**Hand-over after customer visit: panel loading arm on a track**

The customer supplies handling units to builders of routers and saws for wood panels, who fit them into their own lines. They want a heavy six-axis arm that rides a floor track and carries a vacuum gripper. It takes panels from a stack and lays them on a machine. They will take 300 a year.

What it must do:
- Carry 210 kg, gripper included, centred 240 mm beyond the tool flange.
- Lift panels of up to 150 kg, from 1.2 x 0.9 m upwards. Cut-outs may leave a third of the gripping face open, spread evenly over it. A power cut must not drop the panel.
- Reach at least 2.4 m from its turning axis to the wrist centre, with no blind direction round its foot.
- Travel at least 5.5 m in normal work, at 1.3 m/s or more.
- Set panels down within ±0.5 mm, time after time.
- Handle a panel every 30 seconds, 16 hours a day.
- After a control fault at full speed, stop mechanically at the ends of the track and of the arm's swing, without harm to the main structure.

Where it goes:
- A bay 9.5 m long, with a floor strip 1.7 m wide for the track.
- Track sections no longer than 2.4 m, because of the doors. The site hoist lifts 1.5 t.
- Wood dust, 5 to 40 °C, protection IP54.

What is given:
- The line builder's cabinet has 400 V mains, a 560 V link, 24 V and seven servo amplifiers: four of 64 A peak and three of 32 A. It reads the arm's positions over RS-422; the track's position sensor is wired straight to its amplifier.
- Compressed air at 6 bar.
- Tool face to ISO 9409-1-125-6-M10, so that line builders can fit other tools.

They expect to pay about €90,000 without the cabinet, so we must build it for €55,000 or less.

**Design reasoning**

**1. Start from the stretched-out arm.** I take 350 mm from the turning axis A1 to the shoulder, a 1,150 mm link and a 1,200 mm forearm, which reach 2.70 m. The hand adds 215 mm and the load centre 240 mm. About the shoulder, A2, the load asks 210 x 9.81 x 2.805 = 5.8 kN m. I estimate 4.1 kN m for the arm's own weight, so A2 sees 9.9 kN m. About A1 the tilt is some 12 kN m.

**2. Help the shoulder with gas pressure.** A cycloidal reducer rated at 7 kN m isn't meant to hold 9.9 all day. A larger one costs more and adds weight at the shoulder. Instead, a hydraulic cylinder with two nitrogen accumulators pulls on the link behind A2. Bore 50 and rod 32 leave 1,159 mm²; at 220 bar that is 25.5 kN. Its lever at full reach is 182 mm, which gives 4.6 kN m and leaves 5.3 for the reducer.

**3. Keep the wrist motors behind the elbow.** Three motors of 10.5 kg at the wrist would add 31.5 x 9.81 x 1.2 = 0.37 kN m to A3, which has only about 0.5 to spare. They sit behind the elbow and drive three concentric tubes. Belts and mitre gears take the motion on to the reducers of A5 and A6.

**4. Match each drive to its load.** The reducers' own angular-contact bearings carry the links; at A5 a ball bearing supports the far side.

| Axis | Needed at rest | Reducer rating |
|---|---|---|
| A2 | 5.3 kN m | 7.0 |
| A3 | 3.4 from the load, about 1.0 from the arm | 4.9 |
| A4, A5 | 210 x 9.81 x 0.455 = 0.94 kN m | 1.4 and 1.225 |
| A6 | 210 kg up to 380 mm off its axis | 0.784 |

A1 stands upright, so weight makes no torque about it. Its reducer is rated at 4.9 kN m and bears 12 at peaks. One size of servo, 36 N m, serves A1 to A3, and one of 11 N m serves A4 to A6, which keeps the purchase price down. The hardest cases are A2, with 7,000 / 250 / 0.85 = 33 N m, and A4, with 1,400 / 160 / 0.85 = 10.3.

**5. Drive the track by rack.** A 63 mm ball screw 6.7 m long would whirl near 150 rpm; with a 40 mm lead that is 0.1 m/s. A rack has no such limit and comes in lengths. A module 4 pinion with 20 teeth turns 5 kN into 200 N m, or 20 N m at the motor behind a 10:1 gearbox, and about 21 with losses. The motor gives 22. An eccentric ring round the gearbox's spigot takes out the backlash.

**6. Build the bed from four short modules.** One 8 m weldment won't pass the doors. Each module is 1,998 mm long, with two 120 x 80 x 8 box beams on ties about 1 m apart. If one runner block took the whole tilt and half the moving weight, it would carry 12 / 0.82 + 8 = 23 kN, against its rating of 115. In mid-span that puts about 84 MPa into a beam. In an overrun the block can stand 400 mm past the last tie, which makes it about 135. Rails bridge the joints between modules.

**7. Let A1 turn past a full circle and still hit a stop.** A fixed stop would leave a blind sector. A cam under the column instead pushes a sliding stop along a trough in the base, so the buffers are met at ±188°. In an overrun with the gripper pointing down and the motor off, I estimate 6.6 kJ. A steel tube behind the buffer folds at about 85 kN over 80 mm, which takes 6.8 kJ. Tube and buffer are then renewed.

**8. Catch the carriage.** It brings ½ x 1,650 x 1.5² = 1.9 kJ, and about 2.8 kJ with rotor and motor thrust. Two shock absorbers at each end take 3.7 kJ. Limit switches stand 300 mm before them.

**9. Cast the arm.** Hollow, curved links with bearing seats would need much welding and straightening. At 300 a year sand castings suit the cost aim, while permanent moulds of this size would not pay. Base, column and link arm are ductile iron, for stiffness. Forearm and wrist are A356-T6, because their weight loads A2 and A3. At its root the forearm tube, 190 outside and 168 inside, sees 2.8 kN m, or 11 MPa.

**10. Grip through many small cells.** Two suction bars have 108 foam cells of about 865 mm². At 0.6 bar of vacuum they hold 5.6 kN. Each cell has a 0.8 mm restrictor, so an open one leaks about 4 l/min. With a third open, a bar loses 72 l/min, and its two ejectors draw 120.

**11. Lead the cables past every axis.** Two energy chains serve the carriage. The trunk rises through an 80 mm bore in A1, and conduits climb the link. A loose loop and a coil let A4 to A6 turn. A converter box on the column sends six resolver signals over RS-422.

**Making**
- Bed: sawn tube and cut plate, welded and stress-relieved; the seats of rails and rack are then milled in one setting.
- Castings: cored, with 3 mm of stock on machined faces.
- Shafts, pinions and cylinder parts: turned from bar or tube; splines and teeth hobbed or broached.
- Flat covers, guards and trays: laser-cut, and folded where needed.
- Spars and suction bars: sawn from extrusions.
- Bought: servos, reducers, rails, bearings, belts, mitre gears, accumulators, ejectors and chains.

**Assembly and service**
1. Level and pin the modules; fit the rails. Set the racks in pitch with a gauge, then pin them.
2. Fit carriage, shock absorbers, track drive and chains.
3. Join column, A1 reducer and base on a stand that is open underneath.
4. Add the link arm, the counterbalance, the forearm with its wrist already on, and the gripper, then the harness.
5. Crane the robot onto two locating pins, and bolt it down with eight M24.
6. For service, the wrist comes off as one unit by its reducer's 16 case screws. A hatch opens onto the motor belts. Nipples grease runner blocks and pivots.

**Check**
- Payload 210 kg: met at rest on every axis. A3 is the tightest, at about 4.4 of 4.9 kN m, and rests on estimated weights, so the forearm must be weighed. Top speed at rated torque is a duty of seconds only.
- Panels of 150 kg: met for the lift; with a third of the cells open the hold is 3.7 kN, 2.5 times the weight. Missed in A1's fastest swing: at full reach 150 x 2.15² x 2.7 = 1.9 kN pulls sideways, while foam with a friction of 0.5 holds (3.7 - 1.5) x 0.5 = 1.1. A1's speed with a panel must be cut. The gripper measures 1,060 x 772 mm, inside the smallest panel.
- Power cut: to be tested while there is still compressed air; the suction valves stay open without power, and the ejectors have check valves. Missed if the compressor stops too, as a panel with cut-outs then falls: at 72 l/min a bar loses its vacuum in about a second. An air receiver behind a check valve must feed the ejectors until the panel is propped up; its size has to be worked out.
- Reach: met, 2.70 m. No blind direction: met, ±185°.
- Working travel: met, 6.08 m between the limit switches. Speed: met, 1.5 m/s.
- ±0.5 mm: to be tested. No axis has a second encoder.
- 30 s cycle: two 5.5 m runs take about 8.4 s, which leaves 21 s for the arm; to be tested.
- 16 hours a day: missed by the hoses, the rest to be tested. The hoses are the weak spot. I estimate that the coil at A6 bends to about 31 mm, against the usual 50 for steady duty, and the loop at the wrist flexes as on 76 against 108. A line that turns A6 from end to end in each cycle needs another hose layout. For all others, a hose bracket further out and a longer loop must open the bends to 50 and 108 mm; lengths and swept room have to be worked out.
- Overrun on the track: the shock absorbers take the energy, 2.8 of 3.7 kJ. They brake at over 2 g, and what that does to the arm and the bed's end has to be worked out, then tested. On A1: not shown with the gripper pointing down and the motor off, as 6.6 of 6.8 kJ rests on estimates, and missed with the hand stretched out. The load then brings 4.8 kJ, not 3.5, and the sum of about 7.9 is more than the tube takes. It is also missed if the motor still drives, which adds up to 3.7 kJ. A stronger tube must take 7.9 + 3.7 = 11.6 kJ, or 145 kN over the same 80 mm; whether cam, sliding stop, base and arm bear that has to be worked out. At A2 the load alone brings ½ x 210 x (2.0 x 2.805)² = 3.3 kJ; whether the buffers of A2, A3 and A5 bear an overrun is still to be calculated. A4 and A6 have only the controller's limits; past them the hoses can tear, so both need a stop or a separate limit.
- Bay: met by the track; 8.5 m long with the chain's loop at its furthest, and 1.46 m wide with the cables. Missed by the stretched arm: its wrist centre can sweep 6.08 + 2 x 2.70 = 11.5 m, and hand and panel reach further. Its swing near the ends must be limited.
- Sections: met, 2.02 m at most. Hoist: not certain; arm and gripper are put at 1.11 t. The whole cell is put at 2.71 t, but the castings may bring it to about 3.0 t, and the lift to 1.4 of 1.5. Weigh the first arm before it ships.
- IP54 and temperature: to be tested; connectors and cable entry are bought to IP65.
- Tool face: met, six M10 on 125 mm. Cabinet: met, four motors on 64 A and three on 32 A. Air: open until the ejectors' use and the pressure lost in the 7 mm bore hose are known.
- €55,000: not costed yet, which is due before release. Shared servo sizes, sand castings and a bed of stock tube serve it.

**What can still drop a panel or break the arm**

The air receiver for the ejectors, the wider bends of the hoses and the stronger tube at A1's stop still have to be worked out. The model that follows has none of these three changes yet. All three hold up its release, the hoses too, because a torn air line also drops a panel with cut-outs. So do A1's speed with a panel, the stops of A2 to A6, and what an overrun on the track does to the arm and the bed's end.

design.py (build123d, millimetres) builds the pieces and their assembly, and ends with product, the parts list, where each made piece names the folder of its shop programs. Its other words: bodies: what moves as one, the first standing still; joins: how the copies of a body hold; joints: a tree, each at 0 in the pose drawn; stops: copies that meet at the end of a range; loops: pins that close a linkage; couples: gears, screws, belts and cables; followers: pushed along until they touch; order: each copy with the way it comes from, and how far; show: about six seconds of the product at work; stands: false if it is held, hung or bolted down; mounted: what a wall, door or bench holds; pushed: stays until it is moved on; yearly: how many are made in a year; spec: the ratings, loads, sizes and flows of such a product; drives: what moves each axis; tools: tool points with their payload; harnesses: wires and cables with their ends, holds and runs, cut to length. Part 1 of 6:

FILE: design.py
"""Six-axis 210 kg arm on a rack-driven floor track, with a vacuum gripper for panels."""

import math
from bisect import bisect
from collections import defaultdict
from functools import cache
from itertools import accumulate
from typing import NamedTuple

from build123d import *


X, Y, Z = Vector(1, 0, 0), Vector(0, 1, 0), Vector(0, 0, 1)
ORIGIN = Vector(0, 0, 0)
CUT = Mode.SUBTRACT
PITCH = {3: 0.5, 4: 0.7, 5: 0.8, 6: 1, 8: 1.25, 10: 1.5, 12: 1.75, 16: 2, 20: 2.5, 24: 3}  # ISO 261, coarse
CLEAR = {3: 3.4, 4: 4.5, 5: 5.5, 6: 6.6, 8: 9, 10: 11, 12: 13.5, 16: 17.5, 24: 25}  # ISO 273
KEYS = {24: (8, 7, 3.3), 32: (10, 8, 3.3), 40: (12, 8, 3.3)}  # DIN 6885: width, height, depth in the hub
STOCK = 3  # left on castings for machining
SPOT_FACE = 1.5  # a screw's seat is cut this far into the cast skin
EDGE_BREAK = 0.4  # on cut edges that a hand meets
SLIP = 0.04  # a spigot is this much under its bore
RUN = 0.08  # and a journal this much
LOOSE = 0.2  # and a large spigot this much
PRESS = 0.02  # a bearing's seat is this much under its ring
LIGHT_PRESS = 0.015  # inner rings and thin outer rings are this tight
SLIDE = 0.01  # the seat of an outer ring that floats is this much over it
LEAD_IN = 1 / math.tan(math.radians(30))  # depth of the cone, 1 wide, that leads a ring into its seat


class Holes(NamedTuple):
    """Like holes from their mouths along way. kind: clear, blind, tap (blind), nut (tapped through), ream or socket (reamed blind)."""

    spots: list
    way: Vector
    d: float
    depth: float
    kind: str = "clear"
    sink: tuple = ()  # counterbore: diameter, depth
    fine: float = 0  # pitch, if not coarse

    @property
    def pitch(self):
        return self.fine or PITCH[self.d]

    def passing(self, thickness, sink=()):
        """Clearance holes for these threads in the piece that lies on them."""
        return Holes([Vector(p) - self.way * thickness for p in self.spots], self.way, CLEAR[self.d], thickness, sink=sink)

    def placed(self, at):
        """These holes in the frame in which their own lies at `at`."""
        return self._replace(spots=[point(at, p) for p in self.spots], way=heading(at, self.way))


class Seat(NamedTuple):
    """A machined round face or bore: its floor lies at `at`, and it opens toward out. cored: the hole that is there. lead: its mouth has a lead-in."""

    at: tuple
    out: Vector
    d: float
    depth: float = STOCK
    cored: float = 0
    lead: bool = False


class Land(NamedTuple):
    """A machined flat about `at`, length along `along`."""

    at: tuple
    out: Vector
    along: Vector
    length: float
    width: float
    depth: float = STOCK


class Holder(NamedTuple):
    """A conduit holder: the middle of its ring, the way of the cable, the way to its stud, and its bore."""

    at: tuple
    along: Vector
    foot: Vector
    bore: float

    @property
    def seat(self):
        return Vector(self.at) + self.foot * (self.bore / 2 + HOLDER_FOOT)

    @property
    def thread(self):
        return Holes([self.seat], self.foot, 8, 14, "tap")


class DiamondPin(NamedTuple):
    """A bought locating pin. Its round shank is pressed in; its head is `under` the hole's size, and relieved to two lands."""

    d: float
    length: float
    shank: float
    land: float
    under: float


class Servo(NamedTuple):
    """A bought servo motor: flange face on z = 0, shaft toward +z."""

    side: float
    length: float
    flange: float
    spigot: float
    circle: float
    screw: int
    shaft: int
    reach: float
    kg: float
    rating: str
    plug: str
    slide: float = 0  # its flange has slots, and lets it go this far to each side


class Reducer(NamedTuple):
    """A bought cycloidal reducer: output face on z = 0, body toward -z. Bolt rings: circle, count, thread."""

    across: float
    body: float
    hub: float
    length: float
    flange: tuple  # its two faces, behind the output face
    pilot: float
    case_bolts: tuple
    hub_bolts: tuple
    through: bool  # the output's bolts pass through the carrier
    journal: float
    ratio: int
    torque: int
    kg: float


def aim(at, way=Z, x=None):
    """A place whose z axis points along way."""
    way = Vector(way).normalized()
    x = Vector(x) if x is not None else (X if abs(way.X) < 0.9 else Y)
    return Plane(Vector(at), x - way * x.dot(way), way).location


def point(frame, *p):
    return (frame * Pos(Vector(*p))).position


def heading(frame, way):
    return point(frame, way) - frame.position


def polar(radius, degrees):
    return radius * math.cos(math.radians(degrees)), radius * math.sin(math.radians(degrees))


def ring(at, axis, circle, count, start=None):
    """Points evenly spaced on a bolt circle; the first lies half a step off unless start is given."""
    start = 180 / count if start is None else start
    return [point(aim(at, axis), *polar(circle / 2, start + 360 * k / count)) for k in range(count)]


def bolt_ring(at, way, bolts, depth, kind="tap"):
    circle, count, thread = bolts
    return Holes(ring(at, way, circle, count), way, CLEAR[thread] if kind == "clear" else thread, depth, kind)


def grid(xs, ys, zs):
    return [Vector(x, y, z) for x in xs for y in ys for z in zs]


def both(half, middle=0):
    return middle - half, middle + half


def spaced(count, step, middle=0):
    return [middle + step * (k - (count - 1) / 2) for k in range(count)]


def sleeve(outer, bore, z0, z1, edge=0.5):
    """Half section (radius, z) of a chamfered ring, or of a pin if bore is 0."""
    r, b = outer / 2, bore / 2
    outside = [(r - edge, z0), (r, z0 + edge), (r, z1 - edge), (r - edge, z1)]
    return outside + ([(b + edge, z1), (b, z1 - edge), (b, z0 + edge), (b + edge, z0)] if bore else [(0, z1), (0, z0)])


def splined(d, end, length):
    """Half section of a shaft's splined end and of the neck that the hob runs out in; length is negative at an upper end."""
    way, tip, neck = int(math.copysign(1, length)), d / 2 - 0.1, d / 2 - 2
    return [(tip - 1.2, end), (tip, end + 1.2 * way), (tip, end + length), (neck, end + length), (neck, end + length + way * NECK)][::way]


def buffer_place(centre, radius, floor, angle, back):
    """The place of a stop buffer whose face lies at angle about y. back: 1 or -1, the side on which it lies."""
    return Pos(centre) * Rot(0, angle, 0) * aim((radius, floor, 0), -Y, X * -back)


# ---------------------------------------------------------------- axes
# In the arm's own frames x is forward, y is left and z is up.
SHOULDER_X, SHOULDER_Z, LINK, DROP, FOREARM, HAND = 350, 675, 1150, 41, 1200, 215
POSE = {"A1": -32, "A2": -84, "A3": 73, "A4": 0, "A5": 101, "A6": 58}
RANGE = {"A1": (-185, 185), "A2": (-140, -5), "A3": (-120, 155), "A4": (-350, 350), "A5": (-125, 125), "A6": (-350, 350)}
SPEED = {"A1": 123, "A2": 115, "A3": 112, "A4": 179, "A5": 172, "A6": 219}
OVERTRAVEL = {"A1": 3, "A2": 3, "A3": 3, "A5": 3}  # from the controller's limits to the buffers
STOP_AT = {axis: (RANGE[axis][0] - over, RANGE[axis][1] + over) for axis, over in OVERTRAVEL.items()}
PAYLOAD = 210

# ---------------------------------------------------------------- bought drives
TORQUE_PER_AMP = 1.1  # N m; this winding has 330 V of back EMF at 4800 rpm, of the 396 V that the link gives
SERVOS = {
    "Main": Servo(180, 290, 16, 130, 215, 12, 32, 58, 26, "5.5 kW, 36 N m, 32 A", "M40"),
    "Wrist": Servo(126, 195, 12, 95, 145, 8, 24, 50, 10.5, "2.4 kW, 11 N m, 10 A, splined shaft", "M23", 2),
    "Track": Servo(142, 280, 14, 110, 165, 10, 24, 50, 17, "4.2 kW, 22 N m, 20 A", "M40"),
}
MAIN, SMALL, TRACTION = SERVOS.values()
REDUCERS = {  # each ring of screws holds three times the rated torque by friction
    "A1": Reducer(480, 416, 360, 150, (97, 137), 200, (448, 16, 16), (300, 16, 16), False, 164, 54, 4900, 120),
    "A2": Reducer(395, 335, 306, 130, (75, 120), 130, (366, 20, 12), (272, 12, 16), False, 50, 250, 7000, 82),
    "A3": Reducer(320, 262, 232, 105, (45, 80), 90, (292, 16, 12), (140, 12, 16), False, 28, 250, 4900, 44),
    "A4": Reducer(228, 160, 138, 90, (8, 60), 80, (208, 16, 8), (106, 12, 12), True, 62, 160, 1400, 17),
    "A5": Reducer(221, 186, 164, 80, (22, 50), 0, (204, 16, 10), (136, 12, 12), False, 32, 161, 1225, 13.9),
    "A6": Reducer(189, 160, 138, 74, (24, 48), 80, (175, 16, 8), (100, 12, 8), False, 17, 101, 784, 9.3),
}
R1, R2, R3, R4, R5, R6 = REDUCERS.values()
PILOT = 4  # height of the spigots of motors and reducers
REDUCER_COVER = 5
THROUGH_GRIP = 72
SPIGOT_CORD, FACE_CORD, SQUEEZE = 3, 2.5, 0.5  # O-rings round spigots and in faces
RING_SUNK = (FACE_CORD - SQUEEZE) / 2
SOCKET_HEIGHT, SIGNAL_CABLE = 18, 6.1
POWER_SOCKETS = {"M23": (26, 34), "M40": (40, 29)}  # across, and from the motor's rear
EFFICIENCY = 0.85  # of the gearing, under load
MOTOR_AMPS = {"A1": 24, "A2": 30, "A3": 21, "A4": 9, "A5": 8, "A6": 8, "track": 19}  # at the drives' rated torques
PEAK_AMPS = {"A1": 64, "A2": 64, "A3": 64, "A4": 32, "A5": 32, "A6": 32}  # of the amplifiers
MOTOR_CORES = {"A1": 10, "A2": 10, "A3": 6, "A4": 1.5, "A5": 1.5, "A6": 1.5, "track": 6}  # mm2; among other loaded cores 1.5 bears 10 A, 6 bears 24 A and 10 bears 32 A
CABLE_D = {1.5: 10, 6: 13.9, 10: 17.1}
BEARINGS = {
    "6003": (17, 35, 10), "6803": (17, 26, 5), "6006": (30, 55, 13), "61807": (35, 47, 7), "61908": (40, 62, 12), "61910": (50, 72, 12), "61820": (100, 125, 13),
}  # fmt: skip
STOCK_BEARINGS = ("6003", "6803")
# The two bearings between the A4 and A5 drives run at up to 9400 rpm, so their seals don't rub; one ring of each is pressed, and the other slides.
FAST_BEARINGS, SLIDING_BORES = {"61807": 15000, "61908": 12000}, (*STOCK_BEARINGS, "61908")
LIP_SEALS = {"Tube seal": (100, 120, 12), "Quill seal": (38, 52, 7), "Cross shaft seal": (17, 30, 7), "Gear shaft seal": (17, 23, 3), "Pivot seal": (30, 42, 5)}  # bore, outside, width
CIRCLIPS = {30: (28.6, 1.6, 1.5, 5), 40: (37.5, 1.85, 1.75, 6), 50: (47, 2.15, 2, 6.9)}  # DIN 471: groove, its width, thickness, height of the lugs
HOLDER_FOOT, HOLDER_WIDE, EARTH_COLLAR = 14, 24, 5
GASKET_T, GASKET_GAP = 1, 0.8  # free and squeezed
WASHERS = {8: (16, 8.4, 1.6), 10: (20, 10.5, 2), 16: (30, 17, 3)}  # ISO 7089: outside, bore, thickness
MOTOR_LINE, TOOL_LINE, TRUNK, THIN_LINE = 47.8, 30.9, 42.9, 16.1  # bundles, as the holders grip them
BUFFER_W, BUFFER_T, BUFFER_H, BAR_T = 70, 45, 32, 14  # the stop buffers of A2 and A3 lean on cast lugs, those of A1 on crush tubes; their screws only keep them there
BUFFER_THREADS = Holes(grid(both(22), [BUFFER_T + BAR_T / 2], [0]), -Z, 6, 12, "tap")
BUFFER_HOLES = BUFFER_THREADS.passing(BUFFER_H, (11, 7))

# ---------------------------------------------------------------- track
MODULES, MODULE, BED_START = 4, 1998, -2080  # a module is 159 rack teeth
BEAM_L = MODULE - 2  # the splice lugs stand proud of the sawn bars; their faces are milled after welding, and space the modules within 0.1
BED_END = BED_START + (MODULES - 1) * MODULE + BEAM_L
BED_MIDDLE = (BED_START + BED_END) / 2
MODULE_Y = spaced(MODULES, MODULE, BED_MIDDLE)
PLATE = 20  # ties, end plates and floor plates
TIE_Z, TIE_WIDE, TIE_ENDS = 48, 200, (-800, 570)
BEAM_X, BEAM_W, BEAM_H, BEAM_WALL, BEAM_R = 395, 120, 80, 8, 10
BEAM_Z = TIE_Z + PLATE
BEAM_TOP = BEAM_Z + BEAM_H
SEAT_W, SEAT_H, SEAT_OFF, SHOULDER_H = 70, 20, 10, 5  # rails and racks lie against milled shoulders
RAIL_X, RAIL_W, RAIL_H, GUIDE_H = 410, 45, 29, 52  # low profile rail, size 45
RAIL_Z = BEAM_TOP + SEAT_H
RAIL_PITCH, RAIL_CAP_T = 105, 3.5  # every hole has its screw, and a cap that is pressed in flush over it
RAIL_HOLES = Holes(grid([0], spaced(19, RAIL_PITCH, RAIL_PITCH / 2), [RAIL_H]), -Z, 14, RAIL_H, sink=(20, 16))
RAIL_ENDS = both(MODULE / 2, RAIL_PITCH / 2)  # from a joint of the bed, which the rails bridge between two screws
RAILS = {"Long half rail": ((MODULE - BEAM_L) / 2, RAIL_ENDS[1]), "Rail": RAIL_ENDS, "Half rail": (RAIL_ENDS[0], (BEAM_L - MODULE) / 2)}
RAIL_THREADS = Holes([(RAIL_X - BEAM_X, p.Y - math.copysign(MODULE / 2, p.Y), SEAT_H) for p in RAIL_HOLES.spots], -Z, 12, SEAT_H, "nut")
BLOCK_W, BLOCK_L, BLOCK_Y = 120, 171, (-680, 250)
BLOCK_THREADS = Holes(grid(both(50), both(40), [GUIDE_H]), -Z, 12, 20, "nut")
BLOCK_NIPPLE = Holes([(0, -BLOCK_L / 2, 40)], Y, 8, 8, "tap", fine=1)  # in the outer end of each block
FOOT_X, FOOT_W, FOOT_H, FOOT_WALL, FOOT_L, FOOT_SLOPE = BEAM_X + BEAM_W / 2, 180, 70, 8, 110, 40
STUD_X, STUD_L, NUT_H = 520, 120, 21.5
FOOT_HOLE = Holes([(STUD_X - FOOT_X, 0, FOOT_WALL)], -Z, CLEAR[24], FOOT_WALL)
TIE_HOLES = Holes(grid(both(STUD_X), [0], [PLATE]), -Z, 26, PLATE)
FLOOR_PLATE = (110, 300)
FLOOR_THREAD = Holes([(0, 0, PLATE)], -Z, 24, PLATE, "nut")
ANCHOR_HOLES = Holes(grid([0], both(122), [PLATE]), -Z, 22, PLATE)
RACK_MODULE, RACK_SIDE, RACK_BACK, PINION_TEETH, BACKLASH = 4, 40, 329, 20, 0.15
RACK_LINE = RACK_BACK - RACK_SIDE + RACK_MODULE
# The racks are cut short. Each is set in pitch with the one before by a toothed gauge and screwed down; the ledge is then reamed through it for the pins
RACK_L = MODULE - 3
LEDGE_W, LEDGE_H = 35, 30
LEDGE_X = BEAM_X - BEAM_W / 2 - LEDGE_W / 2
LEDGE_THREADS = Holes(grid([RACK_BACK - 15], spaced(8, 250), [BEAM_TOP]), -Z, 10, LEDGE_H, "nut")
LEDGE_PINS = Holes(grid([RACK_BACK - 15], both(750), [BEAM_TOP]), -Z, 10, LEDGE_H, "ream")
RACK_PINS = Holes([p + Z * RACK_SIDE for p in LEDGE_PINS.spots], -Z, LEDGE_PINS.d, RACK_SIDE, "ream")
RACK_HOLES = LEDGE_THREADS.passing(RACK_SIDE, (18, 11))._replace(d=12)  # ISO 273, coarse: it can be set 1 each way
CARRIAGE_W, CARRIAGE_Y, CARRIAGE_T = 1040, (-780, 430), 30
CARRIAGE_EDGE = 1.5  # the chamfer is wider than the torch strays
DECK = RAIL_Z + GUIDE_H + CARRIAGE_T
SPLICE_LUG = [(-50, 22), (110, 22), (110, 146), (BEAM_W / 2, 146), (BEAM_W / 2, BEAM_Z), (-50, BEAM_Z)]  # they bolt the modules together
SPLICE_T, SPLICE_HANDS = 18, {"Splice lug": 1, "Mating splice lug": -1}  # the side of their milled face, z = 0, on which they lie
SPLICE_HOLES = Holes([Vector(x, z) for x, z in ((-25, 42), (86, 42), (86, 122))], Z, CLEAR[16], SPLICE_T)
SPLICE_PIN, SPLICE_PIN_L = Holes([Vector(30, 42)], Z, 12, SPLICE_T, "ream"), 35
END_BOTTOM, STOP_W, STOP_T, STOP_Z, STOP_SCREW_Z = 28, 120, 30, (35, 290), (60, 145)
END_THREADS = Holes(grid([*both(30, -RAIL_X), *both(30, RAIL_X)], STOP_SCREW_Z, [PLATE]), -Z, 16, PLATE, "nut")
STOP_HOLES = Holes(grid(both(30), STOP_SCREW_Z, [STOP_T]), -Z, CLEAR[16], STOP_T)
BED_EARTH = Holes([(150, 130, PLATE)], -Z, 8, PLATE, "nut")
# Two shock absorbers take 3.7 kJ at each end; 1650 kg at 1.5 m/s bring 2.8 kJ, with the rotor and the drive's full thrust.
BUFFER_D, BUFFER_L, BUFFER_STROKE, BUFFER_BODY, BUFFER_NUT = 64, 70, 50, (-130, 10), (76, 9.5)
BUFFER_AT = Vector(0, DECK - CARRIAGE_T / 2, STOP_T)
BUFFER_Y = (BED_START - PLATE + BUFFER_L, BED_END + PLATE - BUFFER_L)
BRAKING_WAY, SWITCH_GAP = 300, 4  # the carriage passes over a limit switch this far before the buffers
TAB, TAB_TOP, SWITCH_SOCKET = (56, 50, 10), BEAM_TOP - BEAM_R, -28
SWITCH_THREAD = Holes([(38, 0, 0)], -Z, 18, TAB[2], "nut", fine=1)
TRAVEL = [buffer - edge for buffer, edge in zip(BUFFER_Y, CARRIAGE_Y)]
GEARBOX_AT = Vector(RACK_LINE - RACK_MODULE * PINION_TEETH / 2, -540, 0)
GEARBOX_SIDE, GEARBOX_SPIGOT, GEARBOX_SHAFT, GEARBOX_RATIO, GEARBOX_FOOT = 150, 100, 40, 10, 15
TRACK_MOTOR = aim((0, -GEARBOX_SIDE / 2 - 5, 76), Y, -X)  # on the gearbox
TRACK_MOTOR_THREADS = bolt_ring(TRACK_MOTOR.position, Y, (TRACTION.circle, 4, TRACTION.screw), 20)
PINION_Z = BEAM_TOP - DECK
TRACK_PINION = [(20.5, 0), (43, 0), (44, 1), (44, 39), (43, 40), (33, 40), (33, 59), (32, 60), (20.5, 60), (20, 59.5), (20, 0.5)]
TRACK_PINION_SCREW = Holes([(-33, 0, 50)], X, 8, 16, "nut")
SHROUD_T, SHROUD_HALF, SHROUD_GAP = 2, 56, 4  # a guard keeps fingers out of the pinion's mesh
SHROUD_SIDE = [(SHROUD_HALF, PINION_Z - SHROUD_GAP), (SHROUD_HALF, -CARRIAGE_T - SHROUD_T / 2), (SHROUD_HALF + 28, -CARRIAGE_T - SHROUD_T / 2)]
SHROUD = [(-y, z) for y, z in SHROUD_SIDE[::-1]] + SHROUD_SIDE
SHROUD_X = (-128, RACK_BACK - RACK_SIDE - GEARBOX_AT.X - SHROUD_GAP)
FELT_AT, FELT_BORE = GEARBOX_AT - X * RACK_MODULE * PINION_TEETH, 12  # a felt pinion greases the drive's
FELT_THREAD = Holes([FELT_AT - Z * CARRIAGE_T], Z, 10, 16, "tap")
SHROUD_DRAIN = Holes([Z * (PINION_Z - SHROUD_GAP + SHROUD_T / 2)], -Z, 12, SHROUD_T)
SHROUD_THREADS = Holes(grid([-14], both(SHROUD_HALF + 16), [-CARRIAGE_T]), Z, 6, 14, "tap")
CHAIN_W, CHAIN_H, CHAIN_R, CHAIN_PITCH = 160, 60, 182, 90  # the loop stands fuller than the links' least radius of 130
CHAINS = [Vector(-185, -945, 0), Vector(-700, 375, 0)]  # their moving ends
CHAIN_BEND, CHAIN_FIXED, CHAIN_RISE = -615, 2200, 81  # from the moving end
TRAY_T, TRAY_W, TRAY_H = 3, 180, 55
TRAY_Y = [MODULE_Y[0], MODULE_Y[0] + MODULE / 2]  # the first tray of each chain
TRAY_ENDS, LEAD_OUT = [y + 1.5 * MODULE for y in TRAY_Y], 300  # the cables leave sideways, this far past the low trays
TRAY = [(-TRAY_W / 2, TRAY_H), (-TRAY_W / 2, TRAY_T / 2), (TRAY_W / 2, TRAY_T / 2), (TRAY_W / 2, TRAY_H)]
TRAY_HOLES = Holes(grid([0], both(MODULE / 4), [TRAY_T]), -Z, CLEAR[6], TRAY_T)
TRAY_POST, TRAY_POST_L, TRAY_POST_WALL = 50, 160, 3  # past the fixed end the upper run glides on, along bars in a raised tray
GLIDE_BAR, GLIDE_X = (25, CHAIN_H - TRAY_POST), 68
GLIDE_THREADS = Holes(grid([0], spaced(3, 930), [0]), Z, 6, GLIDE_BAR[1], "nut")
GLIDE_FIXING = GLIDE_THREADS._replace(spots=[p + Vector(x, 0, TRAY_T) for x in both(GLIDE_X) for p in GLIDE_THREADS.spots])
GLIDE_SLIDE = 5  # a bar is fixed at its middle; slots let its end screws go this far each way, for the pitch's scatter and for warmth
GLIDE_HOLES, GLIDE_SLOTS = (GLIDE_FIXING._replace(spots=[p for p in GLIDE_FIXING.spots if (p.Y == 0) == middle]).passing(TRAY_T) for middle in (True, False))
TRAY_POST_HOLE = Holes([Z * TRAY_POST / 2], -Z, CLEAR[6], TRAY_POST)
ANCHORAGE_HOLES = Holes(grid(both(50), [c.Y + CHAIN_FIXED - y - MODULE for c, y in zip(CHAINS, TRAY_Y)], [TRAY_T]), -Z, CLEAR[6], TRAY_T)
TIE_THREADS = Holes(grid([c.X for c in CHAINS], [0], [PLATE]), -Z, 6, PLATE, "nut")
CHAIN_LOW, CHAIN_HIGH = BEAM_Z + TRAY_T + CHAIN_H / 2, DECK + CHAIN_RISE + CHAIN_H / 2
TOW_T, TOW_W, TOW_REACH = 6, 100, 210
TOW_ARM = [(-45, CHAIN_RISE - TOW_T / 2), (150, CHAIN_RISE - TOW_T / 2), (150, TOW_T / 2), (235, TOW_T / 2)]
TOW_THREADS = Holes(grid(both(30), both(30), [CHAIN_RISE]), -Z, 6, TOW_T, "nut")
TOW_HOLES = Holes(grid([TOW_REACH], both(30), [TOW_T]), -Z, CLEAR[10], TOW_T)
TOW_PLACES = [Pos(CHAINS[0]) * Rot(0, 0, 90), Pos(CHAINS[1])]

# ---------------------------------------------------------------- base, from the deck
BASE_SIDE, BASE_CORNER, BASE_FOOT, PLINTH_Z, BASE_TOP, BASE_ROOF, BASE_WALL = 830, 110, 38, 98, 150, 28, 18
BASE_BOLTS = Holes(grid(both(378), both(318), [0]) + grid(both(318), both(378), [0]), -Z, 24, CARRIAGE_T, "nut")
BASE_PINS = Holes([(352, 352, 0), (-352, -352, 0)], Z, 16, BASE_FOOT + STOCK, "ream")
BASE_DIAMOND = DiamondPin(BASE_PINS.d, 60, 20, 3, 0.1)  # with one round pin; the holes' distance may be off by 0.27
BASE_RING = bolt_ring((0, 0, BASE_TOP - BASE_ROOF), Z, R1.hub_bolts, BASE_ROOF, "clear")
EAR_CIRCLE, EAR_W, EAR_T = 796, 32, 10  # the drum's halves come off sideways, each held by two ears
DRUM_THREADS = Holes(ring(Z * PLINTH_Z, Z, EAR_CIRCLE, 4), -Z, 10, BASE_WALL, "nut")
BASE_SOLE = Land(ORIGIN, -Z, X, BASE_SIDE + 10, BASE_SIDE + 10)
BASE_SEATS = [
    Seat((0, 0, BASE_TOP - BASE_ROOF), -Z, 340, cored=R1.pilot - 6),
    Seat((0, 0, BASE_TOP), Z, 400, cored=R1.pilot - 6),
    Seat((0, 0, BASE_TOP - BASE_ROOF - 1), Z, R1.pilot, BASE_ROOF + 1, R1.pilot - 6, True),
    *(Seat(p + Z * BASE_FOOT, Z, 48) for p in BASE_BOLTS.spots),
]
BASE_HOLDERS = {"foot": Holder((150, -260, 44), Vector(*polar(1, 30)), Z, TRUNK)}
# A1 turns more than once round: its cam takes a drag stop along, in a trough under the drum, as far as a buffer
DRAG_R, HORN_W, A1_CAM_T = 268, 32, 20
DRAG_HORN, DRAG_REACH, CRUSH_ANGLE, CRUSH_WAY = 7, 34, 28, 24  # degrees: half the horn, from its middle to the back of the buffer that it meets, the tube, the overrun
DRAG_WAY = STOP_AT["A1"][1] - 180 + 2 * DRAG_HORN
TROUGH, TROUGH_FLOOR, TROUGH_COVER_T = (214, 325, -90, 90), BASE_TOP + STOCK, 12  # radii, middle and half angle
TROUGH_TOP, TROUGH_CORNER, TROUGH_FILLET = TROUGH_FLOOR + BUFFER_H + 1, 16, 10
CHANNEL, CHANNEL_CORNER = (*both(BUFFER_W / 2 + 0.15, DRAG_R), TROUGH[2], DRAG_WAY + DRAG_REACH + CRUSH_ANGLE), 8  # milled, and greased
TROUGH_THREADS = Holes([(*polar(r, TROUGH[2] + a), TROUGH_TOP) for r in (223, 315) for a in (*spaced(7, 12), *both(60), *both(84))], -Z, 8, 20, "tap")
BUFFER_BACK = Pos(0, -BUFFER_T - BAR_T)
A1_BUFFERS = [Rot(0, 0, TROUGH[2] + s * (DRAG_WAY + DRAG_REACH)) * aim((DRAG_R, 0, TROUGH_FLOOR), Z, X * s) * BUFFER_BACK for s in (-1, 1)]
CRUSH_W, CRUSH_H, CRUSH_WALL = 50, 20, 3
CRUSH_R, CRUSH_HALF = polar(DRAG_R, CRUSH_ANGLE / 2)  # it lies along a chord, with its ends mitred to the radii
CRUSH_TUBES = [Rot(0, 0, TROUGH[2] + s * (CHANNEL[3] - CRUSH_ANGLE / 2)) * Pos(CRUSH_R, 0, TROUGH_FLOOR) for s in (-1, 1)]
CRUSH_THREAD = Holes([ORIGIN], -Z, 6, 12, "tap")
CRUSH_HOLES = [CRUSH_THREAD.passing(CRUSH_WALL), Holes([Z * CRUSH_H], -Z, 11, CRUSH_WALL)]  # the first fold starts at them
DRUM = [(250, 272), (346, 272, 3), (374, PLINTH_Z), (381, PLINTH_Z), (352, 279, 8), (250, 279)]
DRUM_HOLES = DRUM_THREADS._replace(spots=[p for p in DRUM_THREADS.spots if p.X > 0]).passing(EAR_T, (20, SPOT_FACE))
TUBE_D, TUBE_BORE, TUBE_L, TUBE_RING = 100, 80, 240, 105  # cable tube
CABLE_TUBE = [(49, -8), (69, -8), (70, -7), (70, 0), (TUBE_D / 2, 0), (TUBE_D / 2, TUBE_L - 3), (49, TUBE_L), (45, TUBE_L), (TUBE_BORE / 2, TUBE_L - 8), (TUBE_BORE / 2, 1)]
TUBE_BOLTS = (122, 4, 6)
TUBE_HOLES = bolt_ring(ORIGIN, Z, TUBE_BOLTS, 0).passing(8)
A1_MODULE, A1_PINION_TEETH, A1_PINION_FACE, WHEEL_TEETH, WHEEL_Z, WHEEL_T, WHEEL_BORE = 3, 21, 30, 84, 314, 24, 120
WHEEL_THREADS = bolt_ring(Z * (BASE_TOP - WHEEL_Z), Z, (146, 8, 8), 20)
WHEEL_HOLES = bolt_ring(ORIGIN, -Z, (146, 8, 8), 0).passing(WHEEL_T)
CENTRE_WHEEL = sleeve(A1_MODULE * (WHEEL_TEETH + 2), WHEEL_BORE, 0, WHEEL_T, 1)
A1_PINION = [(16.5, 0), (33.5, 0), (34.5, 1), (34.5, 29), (33.5, 30), (27, 30), (27, 49), (26, 50), (16.5, 50), (16, 49.5), (16, 0.5)]
A1_PINION_SCREW = Holes([(-27, 0, 40)], X, 8, 14, "nut")
BOX_WALL, BOX_FLOOR, LID_T = 6, 8, 6
JUNCTION_BOX, CONVERTER_BOX = (400, 170, 90), (230, 160, 50)  # length, width, depth
BOX_POSTS = {JUNCTION_BOX: (5, 3), CONVERTER_BOX: (2, 2)}  # lid screws along and across
JUNCTION_Y = -BASE_SIDE / 2 - 3  # the base's pad and the box's back are milled, and a gasket lies between them
JUNCTION = aim((-52, JUNCTION_Y - GASKET_GAP, 92), -Y)
JUNCTION_PORT = (-8, -32, 220, 44)  # where the cables leave it for the base
JUNCTION_PAD = both(145, JUNCTION.position.X + JUNCTION_PORT[0]), PLINTH_Z - 2  # its ends and its height
JUNCTION_FIXING = Holes(grid(both(128, JUNCTION_PORT[0]), both(20, JUNCTION_PORT[1]), [BOX_FLOOR]), -Z, CLEAR[8], BOX_FLOOR)
JUNCTION_THREADS = Holes([point(JUNCTION, p.X, p.Y, -GASKET_GAP) for p in JUNCTION_FIXING.spots], Y, 8, 18, "tap")
ENTRY, ENTRY_AT = (236, 68, 9), Pos(*JUNCTION_PORT[:2], BOX_FLOOR)  # a cable entry plate seals the port
ENTRY_FACE = Land(ENTRY_AT.position, Z, X, *ENTRY[:2])
ENTRY_THREADS = Holes(grid(both(108), both(26), [0]), -Z, 4, BOX_FLOOR, "nut")
ENTRY_SEALS = {"data": (98, SIGNAL_CABLE), "power": (0, 40.2), "tool": (-98, THIN_LINE)}
BASE_EARTH = Holes([(-200, -280, PLINTH_Z - BASE_WALL - 8)], Z, 8, 14, "tap")
BOX_EARTH = Holes([(-130, 40, BOX_FLOOR + 16)], -Z, 8, 14, "tap")
BOX_EARTH_FACE = Seat(BOX_EARTH.spots[0], Z, 28)
PANEL_EARTH = Holes([(110, 40, JUNCTION_BOX[2])], Z, 8, LID_T, "nut")
INLETS = {"data": (112, -32), "power": (-8, -32), "tool": (-128, -32)}
INLET_L = {"data": 73, "power": 120, "tool": 73}  # heavy-duty connectors, sizes 10 B and 24 B
INLET_W, INLET_H, PLUG_H, INSERT_BACK, SCREEN_CLAMP = 43, 28, 76, -12, -42
EARTH_RAIL = Vector(0, INLET_W / 2 - 6, INSERT_BACK - 5)
PANEL_FACE = JUNCTION_BOX[2] + LID_T
INLET_THREADS = Holes([p for use, (u, v) in INLETS.items() for p in grid(both(INLET_L[use] / 2 + 5, u), both(16, v), [PANEL_FACE])], -Z, 4, LID_T, "nut")
DECK_HOLDERS = {f"deck {k + 1}": Holder((-470, y, THIN_LINE / 2 + HOLDER_FOOT), Y, -Z, THIN_LINE) for k, y in enumerate((120, -200, -520))}
GEARBOX_THREADS = Holes(grid(both(86, GEARBOX_AT.X), both(55, GEARBOX_AT.Y), [0]), -Z, 10, CARRIAGE_T, "nut")
TOW_FIXING = Holes([point(at, p.X, p.Y, 0) for at in TOW_PLACES for p in TOW_HOLES.spots], -Z, 10, CARRIAGE_T, "nut")
BLOCK_HOLES = Holes([Vector(x + p.X, y + p.Y, 0) for x in both(RAIL_X) for y in BLOCK_Y for p in BLOCK_THREADS.spots], -Z, CLEAR[12], CARRIAGE_T, sink=(20, 13))
BLOCK_SINKS = [Seat(p - Z * BLOCK_HOLES.sink[1], Z, *BLOCK_HOLES.sink, BLOCK_HOLES.d, True) for p in BLOCK_HOLES.spots]
CARRIAGE_PINS = BASE_PINS._replace(way=-Z, depth=BASE_DIAMOND.shank, kind="socket")
SHROUD_FIXING = SHROUD_THREADS._replace(spots=[GEARBOX_AT + p for p in SHROUD_THREADS.spots])
DECK_EARTH = Holes([(-290, -570, 0)], -Z, 8, 14, "tap")
DECK_COVER, DECK_COVER_AT = (150, 12), Pos(-325, -685)  # the round plate on the carriage's rear left corner
DECK_COVER_THREADS = Holes(ring(ORIGIN, Z, 120, 2, 90), -Z, 6, 14, "tap")
DECK_COVER_HOLES = DECK_COVER_THREADS.passing(DECK_COVER[1])
ECCENTRIC_D, ECCENTRIC_COLLAR, ECCENTRICITY = 118, 5, 1  # turning the ring moves the gearbox until the pinion has no backlash
ECCENTRIC_AT = GEARBOX_AT - Y * ECCENTRICITY
ECCENTRIC_RING = [(47, -CARRIAGE_T), (58, -CARRIAGE_T), *(((ECCENTRIC_D - RUN) / 2, z) for z in (1 - CARRIAGE_T, -ECCENTRIC_COLLAR)), (63, -ECCENTRIC_COLLAR), (63, 0), (47, 0)]
ECCENTRIC_BORE = Seat((0, ECCENTRICITY, -CARRIAGE_T - 1), Z, GEARBOX_SPIGOT, CARRIAGE_T + 1, 92, True)
ECCENTRIC_HOLES = Holes(grid(both(54.5), [0], [-CARRIAGE_T]), Z, 5, 6, "blind")  # for a pin spanner
CARRIAGE_SEATS = [
    Seat(ECCENTRIC_AT - Z * ECCENTRIC_COLLAR, Z, 127, ECCENTRIC_COLLAR, ECCENTRIC_D - 6),
    Seat(ECCENTRIC_AT - Z * CARRIAGE_T, Z, ECCENTRIC_D, CARRIAGE_T - ECCENTRIC_COLLAR, ECCENTRIC_D - 6, True),
]

# ---------------------------------------------------------------- rotating column, from the deck
TABLE_Z, TABLE_TOP, GEAR_ROOF, A1_SEAT, COLUMN_WALL = BASE_TOP + R1.flange[1], 366, 350, 370, 13
TABLE = [(0, 0, 325), (-270, -300, 60), (-60, -300, 60)]  # circles that its outline wraps
TABLE_EAR, TABLE_EAR_T = [(*polar(300, -47), 50), (*polar(385, -47), 25)], 14  # the flat ear under the conduit
COLUMN_SIDE = -58
COLUMN_ROWS = [(360, -280, 255, 245), (480, -284, 380, 272), (680, -290, 430, 290), (900, -290, 400, 262)]  # z, rear, front, left
COLUMN_CORNER = 130
COLUMN_BACK = [(-310, 632), (-60, 700), (215, 862)]  # the sweep of its top edge
BARREL_R, BARREL_RIM, HUB_FACE, WEB = 235, -38, -45, 30
A2_FACE = HUB_FACE + R2.flange[1]
A2_SEAT = A2_FACE + WEB
BARREL = [(0, BARREL_RIM), (BARREL_R + 6, BARREL_RIM), (BARREL_R + 6, 0), (BARREL_R, 12), (BARREL_R, 250, 110), (196, 338, 8), (0, 338)]
MOTOR_RECESS = [(0, A2_SEAT + STOCK), (155, A2_SEAT + STOCK), (165, 100), (221, 100, 14), (221, 247, 96), (182, 326, 6), (182, 345), (0, 345)]
REDUCER_ROOM = [(0, -70), (206, -70), (206, 5), (221, 25), (221, 80, 14), (165, 80), (157, A2_FACE - STOCK), (0, A2_FACE - STOCK)]
SHOULDER = Vector(SHOULDER_X, 0, SHOULDER_Z)
A1_MOTOR_ANGLE = 140
A1_MOTOR = Rot(0, 0, A1_MOTOR_ANGLE) * aim((A1_MODULE * (A1_PINION_TEETH + WHEEL_TEETH) / 2, 0, A1_SEAT), -Z)
TRUNNION, PIN_D, LUG_GAP, LUG_T = Vector(-215, -190, 568), 30, 132, 36
LUG = [(-328, 360), (-20, 360), (-130, 520, 120), (-218, 720, 58), (-290, 560, 200)]
LUG_BLEND = [(-334, 360), (-334, 500), (-321, 500), (-321, 368, 120), (-190, 368), (-190, 360)]
LUG_RIB = [(-324, -330), (-302, -330), (-273, -57, 24), (-240, -57), (-274, -40), (-274, 30), (-318, -50)]  # the saddle runs out into flank and back of the column
A2_STOP_R, A2_STOP_Y, A2_CAM_Y, A2_CAMS, A2_CAM_HALF = 242, -50, HUB_FACE - 2, (-62, 20), 7
HUB_ROOM_R, HUB_ROOM_Y, HUB_ROOM_SLOPE, HUB_ROOM_BLEND = A2_STOP_R + 41, BARREL_RIM + 4, 2.5, 80  # the flank slopes in to the room of the link's hub and cams
A2_BUFFERS = [buffer_place(SHOULDER, A2_STOP_R, A2_STOP_Y, 90 + end + cam + s * A2_CAM_HALF, s) for end, cam, s in zip(STOP_AT["A2"], A2_CAMS, (-1, 1))]
A2_LUG = [(BUFFER_T - 4, -70), (BUFFER_T - 4, 0), (BUFFER_T + BAR_T, 0), (BUFFER_T + BAR_T, BUFFER_H), (88, BUFFER_H, 10), (112, -14, 20), (100, -70, 20)]
CONVERTER = aim((-35, 300, 520), Y, -X)  # resolver converter box on the left flank
CABLE_NOTCH = [(-140, 780), (-130, 648, 25), (62, 648, 25), (72, 780)]  # the cables leave the well below its rim
CONVERTER_FIXING = Holes(grid(both(85), [40], [BOX_FLOOR]), -Z, CLEAR[8], BOX_FLOOR)
GUARD_T, GUARD_X, GUARD_Y = 4, (-275, 235), TRUNNION.Y - LUG_GAP - LUG_T
GUARD = [(GUARD_Y - GUARD_T / 2, 410), (GUARD_Y - GUARD_T / 2, 520), (GUARD_Y - 22, 540)]
GUARD_THREADS = Holes([Vector(x, GUARD_Y, z) for x, z in ((-255, 495), (-150, 495), (-255, 458), (-120, 458), (-100, 425))], Y, 8, 16, "tap")
TRUNNION_BORES = Holes([TRUNNION - Y * (LUG_GAP + LUG_T)], Y, PIN_D, 2 * (LUG_GAP + LUG_T), "ream")
# One screw of each pivot pin stands off the square: the pin fits only with its grease hole, along its x, on the unloaded side
PIN_THREADS = Holes([(*polar(21.5, angle), 0) for angle in (30, 120, 210, 315)], Z, 6, 14, "tap")
TRUNNION_PINS = [aim(TRUNNION + Y * s * (LUG_GAP + LUG_T), Y * -s) for s in (-1, 1)]
TRUNNION_SCREWS = [PIN_THREADS.placed(at) for at in TRUNNION_PINS]
TABLE_DRAINS = Holes([(*polar(290 if a == 135 else 302, a), TABLE_TOP) for a in (-53, -75, -100, -125, -150, 175, 135, 90)], -Z, 8.5, TABLE_TOP - GEAR_ROOF)  # they also take the fixture's screws
WEB_DRAINS = Holes(ring(SHOULDER + Y * 100, Y, 346, 6, 0), -Y, 8.5, 20)
COLUMN_HOLDERS = {
    "top": Holder((0, 0, 670), Z, -Y, TRUNK),
    "motors": Holder((140, -262, TABLE_TOP + 12 + HOLDER_FOOT + MOTOR_LINE / 2), X, -Z, MOTOR_LINE),
    "tool hose": Holder((195, -200, TABLE_TOP + 12 + HOLDER_FOOT + TOOL_LINE / 2), X, -Z, TOOL_LINE),
}
COLUMN_SEATS = [
    Seat((0, 0, TABLE_Z), -Z, 500, cored=400),
    Seat((0, 0, TABLE_Z + 15), -Z, R1.body, 15, 400, True),
    Seat((0, 0, GEAR_ROOF + 12), -Z, 120, 12, TUBE_D + 4, True),
    Seat(A1_MOTOR.position - Z * 8, Z, MAIN.spigot, 8, MAIN.spigot - 6, True),
    Seat(SHOULDER + Y * A2_FACE, -Y, 324, cored=R2.pilot - 6),
    Seat(SHOULDER + Y * A2_SEAT, Y, 322, cored=R2.pilot - 6),
    Seat(SHOULDER + Y * (A2_FACE - 1), Y, R2.pilot, WEB + 1, R2.pilot - 6, True),
]
A1_MOTOR_FACE = Land(A1_MOTOR.position, Z, heading(A1_MOTOR, X), MAIN.side + 6, MAIN.side + 6)
LUG_FACE = Land((-175, GUARD_Y, 520), -Y, X, 330, 290)
COLUMN_THREADS = {
    "reducer": bolt_ring((0, 0, TABLE_Z), Z, R1.case_bolts, 33),
    "A1 motor": Holes([point(A1_MOTOR, p) for p in ring(ORIGIN, Z, MAIN.circle, 4)], -Z, MAIN.screw, 17, "tap"),
    "A2 motor": bolt_ring(SHOULDER + Y * A2_SEAT, -Y, (MAIN.circle, 4, MAIN.screw), WEB, "nut"),
    "carrier": bolt_ring(SHOULDER + Y * A2_SEAT, -Y, R2.hub_bolts, WEB, "clear"),
    "box": Holes([point(CONVERTER, p.X, p.Y, 0) for p in CONVERTER_FIXING.spots], -Y, 8, 16, "tap"),
}
A1_CAM_SCREWS, A1_SCREWS = (COLUMN_THREADS["reducer"]._replace(spots=[p for p in COLUMN_THREADS["reducer"].spots if (p.X > 150) == under]) for under in (True, False))
A1_CAM_Z = BASE_TOP + R1.flange[0] - A1_CAM_T
A1_CAM_HOLES = A1_CAM_SCREWS.passing(TABLE_Z - A1_CAM_Z)._replace(depth=A1_CAM_T)

# ---------------------------------------------------------------- link arm, from A2
LINK_WALL, HUB_R, HUB_OUT = 12, 200, -140
LINK_PLANE = Plane(ORIGIN, Z, -Y)
LINK_ROWS = [  # height, front, rear, inner and outer flank (to the right), fullness, widest line
    (-70, -186, 256, 88, 284, (3.2, 4), 190),
    (20, -190, 252, 88, 290, (3.2, 4), 190),
    (130, -182, 208, 90, 300, (3, 4), 188),
    (250, -168, 166, 98, 306, (3, 4), 185),
    (420, -156, 142, 110, 308, (3, 4), 182),
    (650, -148, 130, 120, 302, (3, 4), 178),
    (880, -144, 124, 124, 286, (3, 4), 172),
    (1040, -150, 142, 124, 268, (3, 4), 168),
    (LINK + 160, -160, 160, 124, 252, (3, 4), 165),
]
LINK_HEAD = (160, "z")
ROD_PIN, EYE_R, EYE_W, CHEEK_R, EYE_SLOT, CHEEK_FACE = Vector(-195, TRUNNION.Y, -10), 34, 40, 52, 52, -262
ROD_PIN_AT = aim((ROD_PIN.X, CHEEK_FACE, ROD_PIN.Z), Y) * Rot(0, 0, 150)  # over all of A2's range its grease hole lies 90 degrees or more off the load
OVERHANG = [(-150, -36), (0, 42), (215, -5)]  # the arch under which the hub lies open
ARCH_FILLET, SLOT_FILLET = 24, 16  # between arch and hub, and in the floor of the rod eye's slot
HOUSING_RIGHT, HOUSING_LEFT = -70, 95
A3_FACE = HOUSING_RIGHT - R3.flange[1]
ELBOW, ELBOW_WALL, CAP_FACE, CAP_D, CAP_BORE = Vector(0, 0, LINK), 28, -254, 214, 178
CAP = [(0, 0), (CAP_D / 2, 0), (CAP_D / 2, 3), (CAP_D / 2 - 2, 5), (0, 5)]
CAP_BOLTS = (198, 4, 5)
CAP_WEB = [(CAP_D / 2 - 4, CAP_FACE - 12), (CAP_D / 2 + 36, CAP_FACE - 12), (CAP_D / 2 + 12, CAP_FACE + 16), (CAP_D / 2 - 4, CAP_FACE + 16)]  # it backs the cap's seat where the skin stands over it
CAP_HOLES = bolt_ring(ORIGIN, -Z, CAP_BOLTS, 0).passing(5)
A3_STOP_R, A3_STOP_Y, A3_CAM_Y, A3_CAM_HALF = 205, -86, -88, 9
CORE_HOLE = Seat((0, -140, 800), Y, 56, 22, 50, True)
CROWN_D, CROWN_T, CROWN_AT = 56, 24, ELBOW + Vector(0, -153, 164)  # the round lug on the link's head
LINK_SEATS = [
    Seat(Y * HUB_FACE, Y, 2 * HUB_R + 6, cored=300),
    Seat(Y * (HUB_FACE - 12), Y, R2.body, 12, 320, True),
    Seat(ELBOW + Y * A3_FACE, Y, 244, cored=R3.pilot - 6),
    Seat(ELBOW + Y * (A3_FACE - ELBOW_WALL - 4), Y, R3.pilot, ELBOW_WALL + 4, R3.pilot - 6, True),
    Seat(ELBOW + Y * CAP_FACE, -Y, CAP_D + 14, 16, CAP_BORE),
    Seat(ELBOW + Y * (A3_FACE - ELBOW_WALL), -Y, 170, cored=R3.pilot),
    Seat(ROD_PIN_AT.position, -Y, 58, 24),
    CORE_HOLE,
]
LINK_HOLES = {
    "reducer": bolt_ring(Y * HUB_FACE, -Y, R2.case_bolts, 26),
    "carrier": bolt_ring(ELBOW + Y * (A3_FACE - ELBOW_WALL), Y, R3.hub_bolts, ELBOW_WALL, "clear"),
    "cap": bolt_ring(ELBOW + Y * CAP_FACE, Y, CAP_BOLTS, 12),
    "pin": Holes([ROD_PIN_AT.position], Y, PIN_D, 128, "socket"),
    "pin screws": PIN_THREADS.placed(ROD_PIN_AT),
    "drains": Holes([(x, HUB_OUT, z) for x, z in ((-125, -62), (-72, -120), (0, -140), (72, -120), (125, -62), (140, -10), (0, 10))], Y, 8.5, 16),  # they take the fixture's screws
    "earth": Holes([(106, -300, 300)], Y, 8, 14, "tap"),
}
LINK_HOLDERS = {
    "motors low": Holder((76, -341, 175), Z, Y, MOTOR_LINE),
    "motors middle": Holder((49, -346, 560), Z, Y, MOTOR_LINE),
    "motors high": Holder((20, -319, 975), Z, Y, MOTOR_LINE),
    "tool low": Holder((148, -312, 175), Z, Y, TOOL_LINE),
    "tool high": Holder((92, -302, 975), Z, Y, TOOL_LINE),
}

# ---------------------------------------------------------------- counterbalance: z along the rod, x up, from the trunnions
# Charged to 165 bar with the link upright, it reaches 220 bar and 4.6 kN m at full reach; A2 then holds 5.3 kN m at most, loaded or empty.
BALANCER_BAR = 220
CAN_D, CAN_WALL, CAN_Z = 250, 6, (-180, 215)
CAN_FIT = CAN_D / 2 - CAN_WALL - 1.1
CYLINDER_BORE, CYLINDER_D, ROD_D, ACCUMULATOR_D, ACCUMULATOR_X = 50, 64, 32, 70, 76
HEAD_Z, YOKE_HALF, GALLERY_Z, ROD_LENGTH = 160, 30, 202, 480
ROD_SEAL, PISTON_SEAL = (ROD_D, 40, 256, 262), (42, CYLINDER_BORE, -23, -17)  # bore, outside, from, to
ROD_WIPER, ROD_STEP = (ROD_D, 42, 268, 275), (28, -8)  # an O-ring on the step seals the piston to the rod
CAN_LID = [(0, -200), (62, -200), (76, -190), (CAN_D / 2 - 3, -190), (CAN_D / 2, -187), (CAN_D / 2, CAN_Z[0]), (CAN_FIT, CAN_Z[0]), (CAN_FIT, -175), (CAN_FIT - 1, -174), (0, -174)]
YOKE = sleeve(2 * CAN_FIT, CYLINDER_D + 0.2, -YOKE_HALF, YOKE_HALF, 1)
CYLINDER = [
    (26.5, -150), (31, -150), (32, -149), (32, -40), (37, -38), (37, -YOKE_HALF), (32, -YOKE_HALF), (32, 182), (30.5, 183.5), (30.5, 190),
    (26, 190), (CYLINDER_BORE / 2, 187), (CYLINDER_BORE / 2, -146),
]  # fmt: skip

CYLINDER_HEAD = [
    (33, HEAD_Z), (CAN_FIT - 1, HEAD_Z), (CAN_FIT, HEAD_Z + 1), (CAN_FIT, CAN_Z[1]), (CAN_D / 2, CAN_Z[1]), (CAN_D / 2, 224), (CAN_D / 2 - 6, 230), (62, 230),
    (40, ROD_WIPER[3]), (21.5, ROD_WIPER[3]), (ROD_WIPER[1] / 2, 274), (ROD_WIPER[1] / 2, ROD_WIPER[2]), (ROD_D / 2 + 0.1, ROD_WIPER[2]),
    (ROD_D / 2 + 0.1, ROD_SEAL[3]), (ROD_SEAL[1] / 2, ROD_SEAL[3]), (ROD_SEAL[1] / 2, 212), (21, 210),
    (24, 210), (24, 192), (29.3, 192), (29.3, 190), (32, 190), (32, HEAD_Z + 1),
]  # fmt: skip
PISTON = [
    *sleeve(CYLINDER_BORE - RUN, 0, -40, 0, 1)[:4], (16.5, 0), *((ROD_STEP[0] / 2 + FACE_CORD - SQUEEZE, z) for z in (-0.8, -4)),
    *(((ROD_STEP[0] + SLIP) / 2, z) for z in (-4, ROD_STEP[1])), (12, ROD_STEP[1]), (12, -39), (13, -40),
]  # fmt: skip
EYE_SHANK = 90
ROD_SHOULDER = ROD_LENGTH - EYE_SHANK
ROD_NECK, ROD_NECK_L = 19.6, 7.5  # the threads' undercuts, DIN 76
PISTON_ROD = [
    (0, -38), (10, -38), (12, -36), *((r, ROD_STEP[1] - ROD_NECK_L) for r in (12, ROD_NECK / 2)), (ROD_NECK / 2, ROD_STEP[1]), (13.6, ROD_STEP[1]),
    (ROD_STEP[0] / 2, ROD_STEP[1] + 1), (ROD_STEP[0] / 2, 0), (15, 0), (16, 2), (16, ROD_SHOULDER - 3), (15, ROD_SHOULDER), (ROD_NECK / 2, ROD_SHOULDER),
    *((r, ROD_SHOULDER + ROD_NECK_L) for r in (ROD_NECK / 2, 12)), (12, ROD_SHOULDER + 33), (10, ROD_SHOULDER + 35), (0, ROD_SHOULDER + 35),
]  # fmt: skip
BUSH_L, PIVOT_D, PIVOT_L = 40, 42, 30  # needle bearings between two seals
EYE_THREAD = Holes([(-EYE_SHANK, 0, EYE_W / 2)], X, 24, 42, "tap")
TIE_BOLTS = Holes(ring((0, 0, -YOKE_HALF), Z, 208, 8), Z, 8, 23, "tap")
TIE_BORES = TIE_BOLTS._replace(d=6.75, depth=2 * YOKE_HALF, kind="clear")  # drilled through, for the fixture's screws
LID_HOLES = Holes([(p.X, p.Y, -190) for p in TIE_BOLTS.spots], Z, CLEAR[8], 16)
YOKE_SOCKETS = [Holes([Y * s * CAN_FIT], Y * -s, PIVOT_D, EYE_W + 4, "socket") for s in (-1, 1)]
YOKE_WINDOWS = [Seat((x, 0, -YOKE_HALF), Z, ACCUMULATOR_D + 1, 2 * YOKE_HALF) for x in both(ACCUMULATOR_X)]
HEAD_PORTS = Holes(grid(both(ACCUMULATOR_X), [0], [HEAD_Z]), Z, 18, 20, "tap", fine=1.5)
HEAD_PLUGS = [Holes([(s * CAN_FIT, 0, GALLERY_Z)], X * -s, 10, 14, "tap", fine=1) for s in (-1, 1)]
GAUGE_PORTS = Holes(grid(both(ACCUMULATOR_X + 8), [0], [230]), -Z, 10, 12, "tap", fine=1)
OIL_WAYS = [
    *(Holes(plug.spots, plug.way, 8, CAN_FIT - 21, "blind") for plug in HEAD_PLUGS),
    Holes(HEAD_PORTS.spots, Z, 6, GALLERY_Z - HEAD_Z, "blind"),
    Holes(GAUGE_PORTS.spots, -Z, 4, 230 - GALLERY_Z, "blind"),
]
HOOD_T, HOOD_Z = 2, (-192, 240)
HOOD_TOP = CAN_D / 2 + HOOD_T / 2
HOOD = [(66, -118), (HOOD_TOP, -58), (HOOD_TOP, 58), (66, 118)]
HOOD_THREADS = Holes(grid([CAN_D / 2], [0], (-130, -60, 60, 130)), -X, 4, CAN_WALL + 1, "nut")
CAN_HOLES = [Holes([Y * s * CAN_D / 2], Y * -s, PIN_D + 2, CAN_WALL + 4) for s in (-1, 1)]
TRUNNION_PIN_L, ROD_PIN_L, PIN_HEAD, PIN_HEAD_T, PIN_PLAY = 93, 126, 56, 8, 0.02
THRUST_RING_D, THRUST_PLAY = 50, 0.2  # a ring on each trunnion pin locates the can between the lugs
THRUST_RING = sleeve(THRUST_RING_D, PIN_D + THRUST_PLAY, 0, LUG_GAP - CAN_D / 2 - THRUST_PLAY)
PIN_HOLES = PIN_THREADS.passing(PIN_HEAD_T)
NIPPLE_THREAD, GREASE_AT = Holes([Z * -PIN_HEAD_T], Z, 8, 8, "tap", fine=1), ROD_PIN.Y - CHEEK_FACE
GREASE_WAYS = [Holes(NIPPLE_THREAD.spots, Z, 7, PIN_HEAD_T + GREASE_AT + 2, "blind"), Holes([(PIN_D / 2, 0, GREASE_AT)], -X, 3, PIN_D / 2, "blind")]

# ---------------------------------------------------------------- forearm, from the A4 line under A3
HOUSING_WALL, MOTOR_FACE, MOTOR_PLATE_T, MOTOR_STEP, HOUSING_NOSE, WRIST_ROOT = 10, -210, 15, 135, 500, -360
HOUSING_REAR = MOTOR_FACE + MOTOR_PLATE_T
REAR_FLANGE = (168, 436, 24)  # width, height, corner
HOUSING_ROWS = [  # x, bottom, top, left, right, fullness, widest line
    (-182, -210, 210, -78, 66, 7, 0),
    (-70, -192, 208, -86, 66, 5, 0),
    (60, -158, 202, -88, 66, 4, 0),
    (210, -126, 166, -94, 68, 3, 0),
    (360, -110, 120, -104, 100, 2.2, 0),
    (HOUSING_NOSE - 20, -106, 106, -106, 106, 2, 0),
]
A3_AXIS, NOSE_PILOT = Vector(0, 0, DROP), 188
BULKHEAD = (-82, -73)  # carries the rear bearing of the wrist shafts
MOTOR_Z = {"A4": MOTOR_STEP, "A6": 0, "A5": -MOTOR_STEP}
A3_BUFFERS = [buffer_place(A3_AXIS, A3_STOP_R, A3_STOP_Y, 180 - end + s * A3_CAM_HALF, s) for end, s in zip(STOP_AT["A3"], (1, -1))]
HOUSING_BACK = Land((HOUSING_REAR, 0, 0), -X, Z, REAR_FLANGE[1] + 10, REAR_FLANGE[0] + 10)
BULKHEAD_SEAT = Seat(X * (BULKHEAD[0] + BEARINGS["61910"][2]), -X, BEARINGS["61910"][1] - PRESS, BEARINGS["61910"][2], 65, True)
HATCH, HATCH_OPENING, HATCH_T = (82, 224, 8), (54, 190, 12), 3  # through it the belts are led onto the motors' pulleys, and their tension is checked
HATCH_AT = aim((-139, 88, 0), Y)
HATCH_FACE = Land(HATCH_AT.position, Y, Z, HATCH[1] + 4, HATCH[0] + 4)
HATCH_THREADS = Holes(grid(both(34), spaced(3, 102), [0]), -Z, 5, 11, "tap")
HOUSING_SEATS = [
    Seat(A3_AXIS + Y * HOUSING_RIGHT, -Y, R3.across + 12, cored=R3.body - 6),
    Seat(A3_AXIS + Y * -43, -Y, R3.body, 27, R3.body - 6, True),
    Seat(A3_AXIS + Y * HOUSING_LEFT, Y, 256, cored=MAIN.spigot - 6),
    Seat(A3_AXIS + Y * (HOUSING_LEFT - 8), Y, MAIN.spigot, 8, MAIN.spigot - 6, True),
    BULKHEAD_SEAT,
    Seat(X * HOUSING_NOSE, X, R4.across + 8, cored=NOSE_PILOT - 6),
    Seat(X * (HOUSING_NOSE - 7), X, NOSE_PILOT, 7, NOSE_PILOT - 6, True),
]
PLATE_DIAMOND = DiamondPin(8, 24, 12, 2, 0.05)  # with one round pin; the holes' distance may be off by 0.1
HOUSING_HOLES = {
    "reducer": bolt_ring(A3_AXIS + Y * HOUSING_RIGHT, Y, R3.case_bolts, 24),
    "motor": bolt_ring(A3_AXIS + Y * HOUSING_LEFT, -Y, (MAIN.circle, 4, MAIN.screw), 22),
    "plate": Holes(grid([HOUSING_REAR], both(73), spaced(4, 120)), X, 8, 18, "tap"),
    "dowels": Holes([(HOUSING_REAR, 73 * s, 120 * s) for s in (-1, 1)], X, PLATE_DIAMOND.d, PLATE_DIAMOND.shank, "socket"),
    "bearing": Holes(grid([BULKHEAD[0]], [0], both(42.5)), X, 8, 20, "nut"),
    "hatch": HATCH_THREADS.placed(HATCH_AT),
    "tube": bolt_ring(X * HOUSING_NOSE, -X, R4.case_bolts, 22),
}
FIXTURE_HOLES = [Holes([(x, 102 * s, z) for x, z in ((-183, 203), (-183, -203), (330, -45))], Y * -s, 8.5, 103) for s in (-1, 1)]  # for the fixture's screws
FIXTURE_BOSS = 16  # on the rear flange's round corners, the drill starts on flat bosses
FIXTURE_PLUGS = {sunk: Holes(holes.spots[2:], holes.way, 10, 34, "nut") for sunk, holes in zip((14, 7), FIXTURE_HOLES)}
BULKHEAD_VENTS = Holes(grid([BULKHEAD[0]], spaced(3, 24), both(70)), X, 8.5, BULKHEAD[1] - BULKHEAD[0])  # they also take the fixture's drawbolts
LOAD_THREADS = [Holes([(215, y, 196)], -Z, 12, 24, "tap") for y in (8, 58)]  # for equipment that rides on the arm
HOUSING_HOLDERS = {
    "motors arm": Holder((350, -10, 170), Y, -Z, MOTOR_LINE),
    "motors rear": Holder((90, 131, 172), -X, -Y, MOTOR_LINE),
    "tool arm": Holder((440, *polar(143, 150)), X, Vector(0, *polar(1, -30)), TOOL_LINE),
}
A4_FACE = FOREARM + WRIST_ROOT
NOSE_L = A4_FACE - R4.flange[1] - HOUSING_NOSE
NOSE_FLANGE = 18
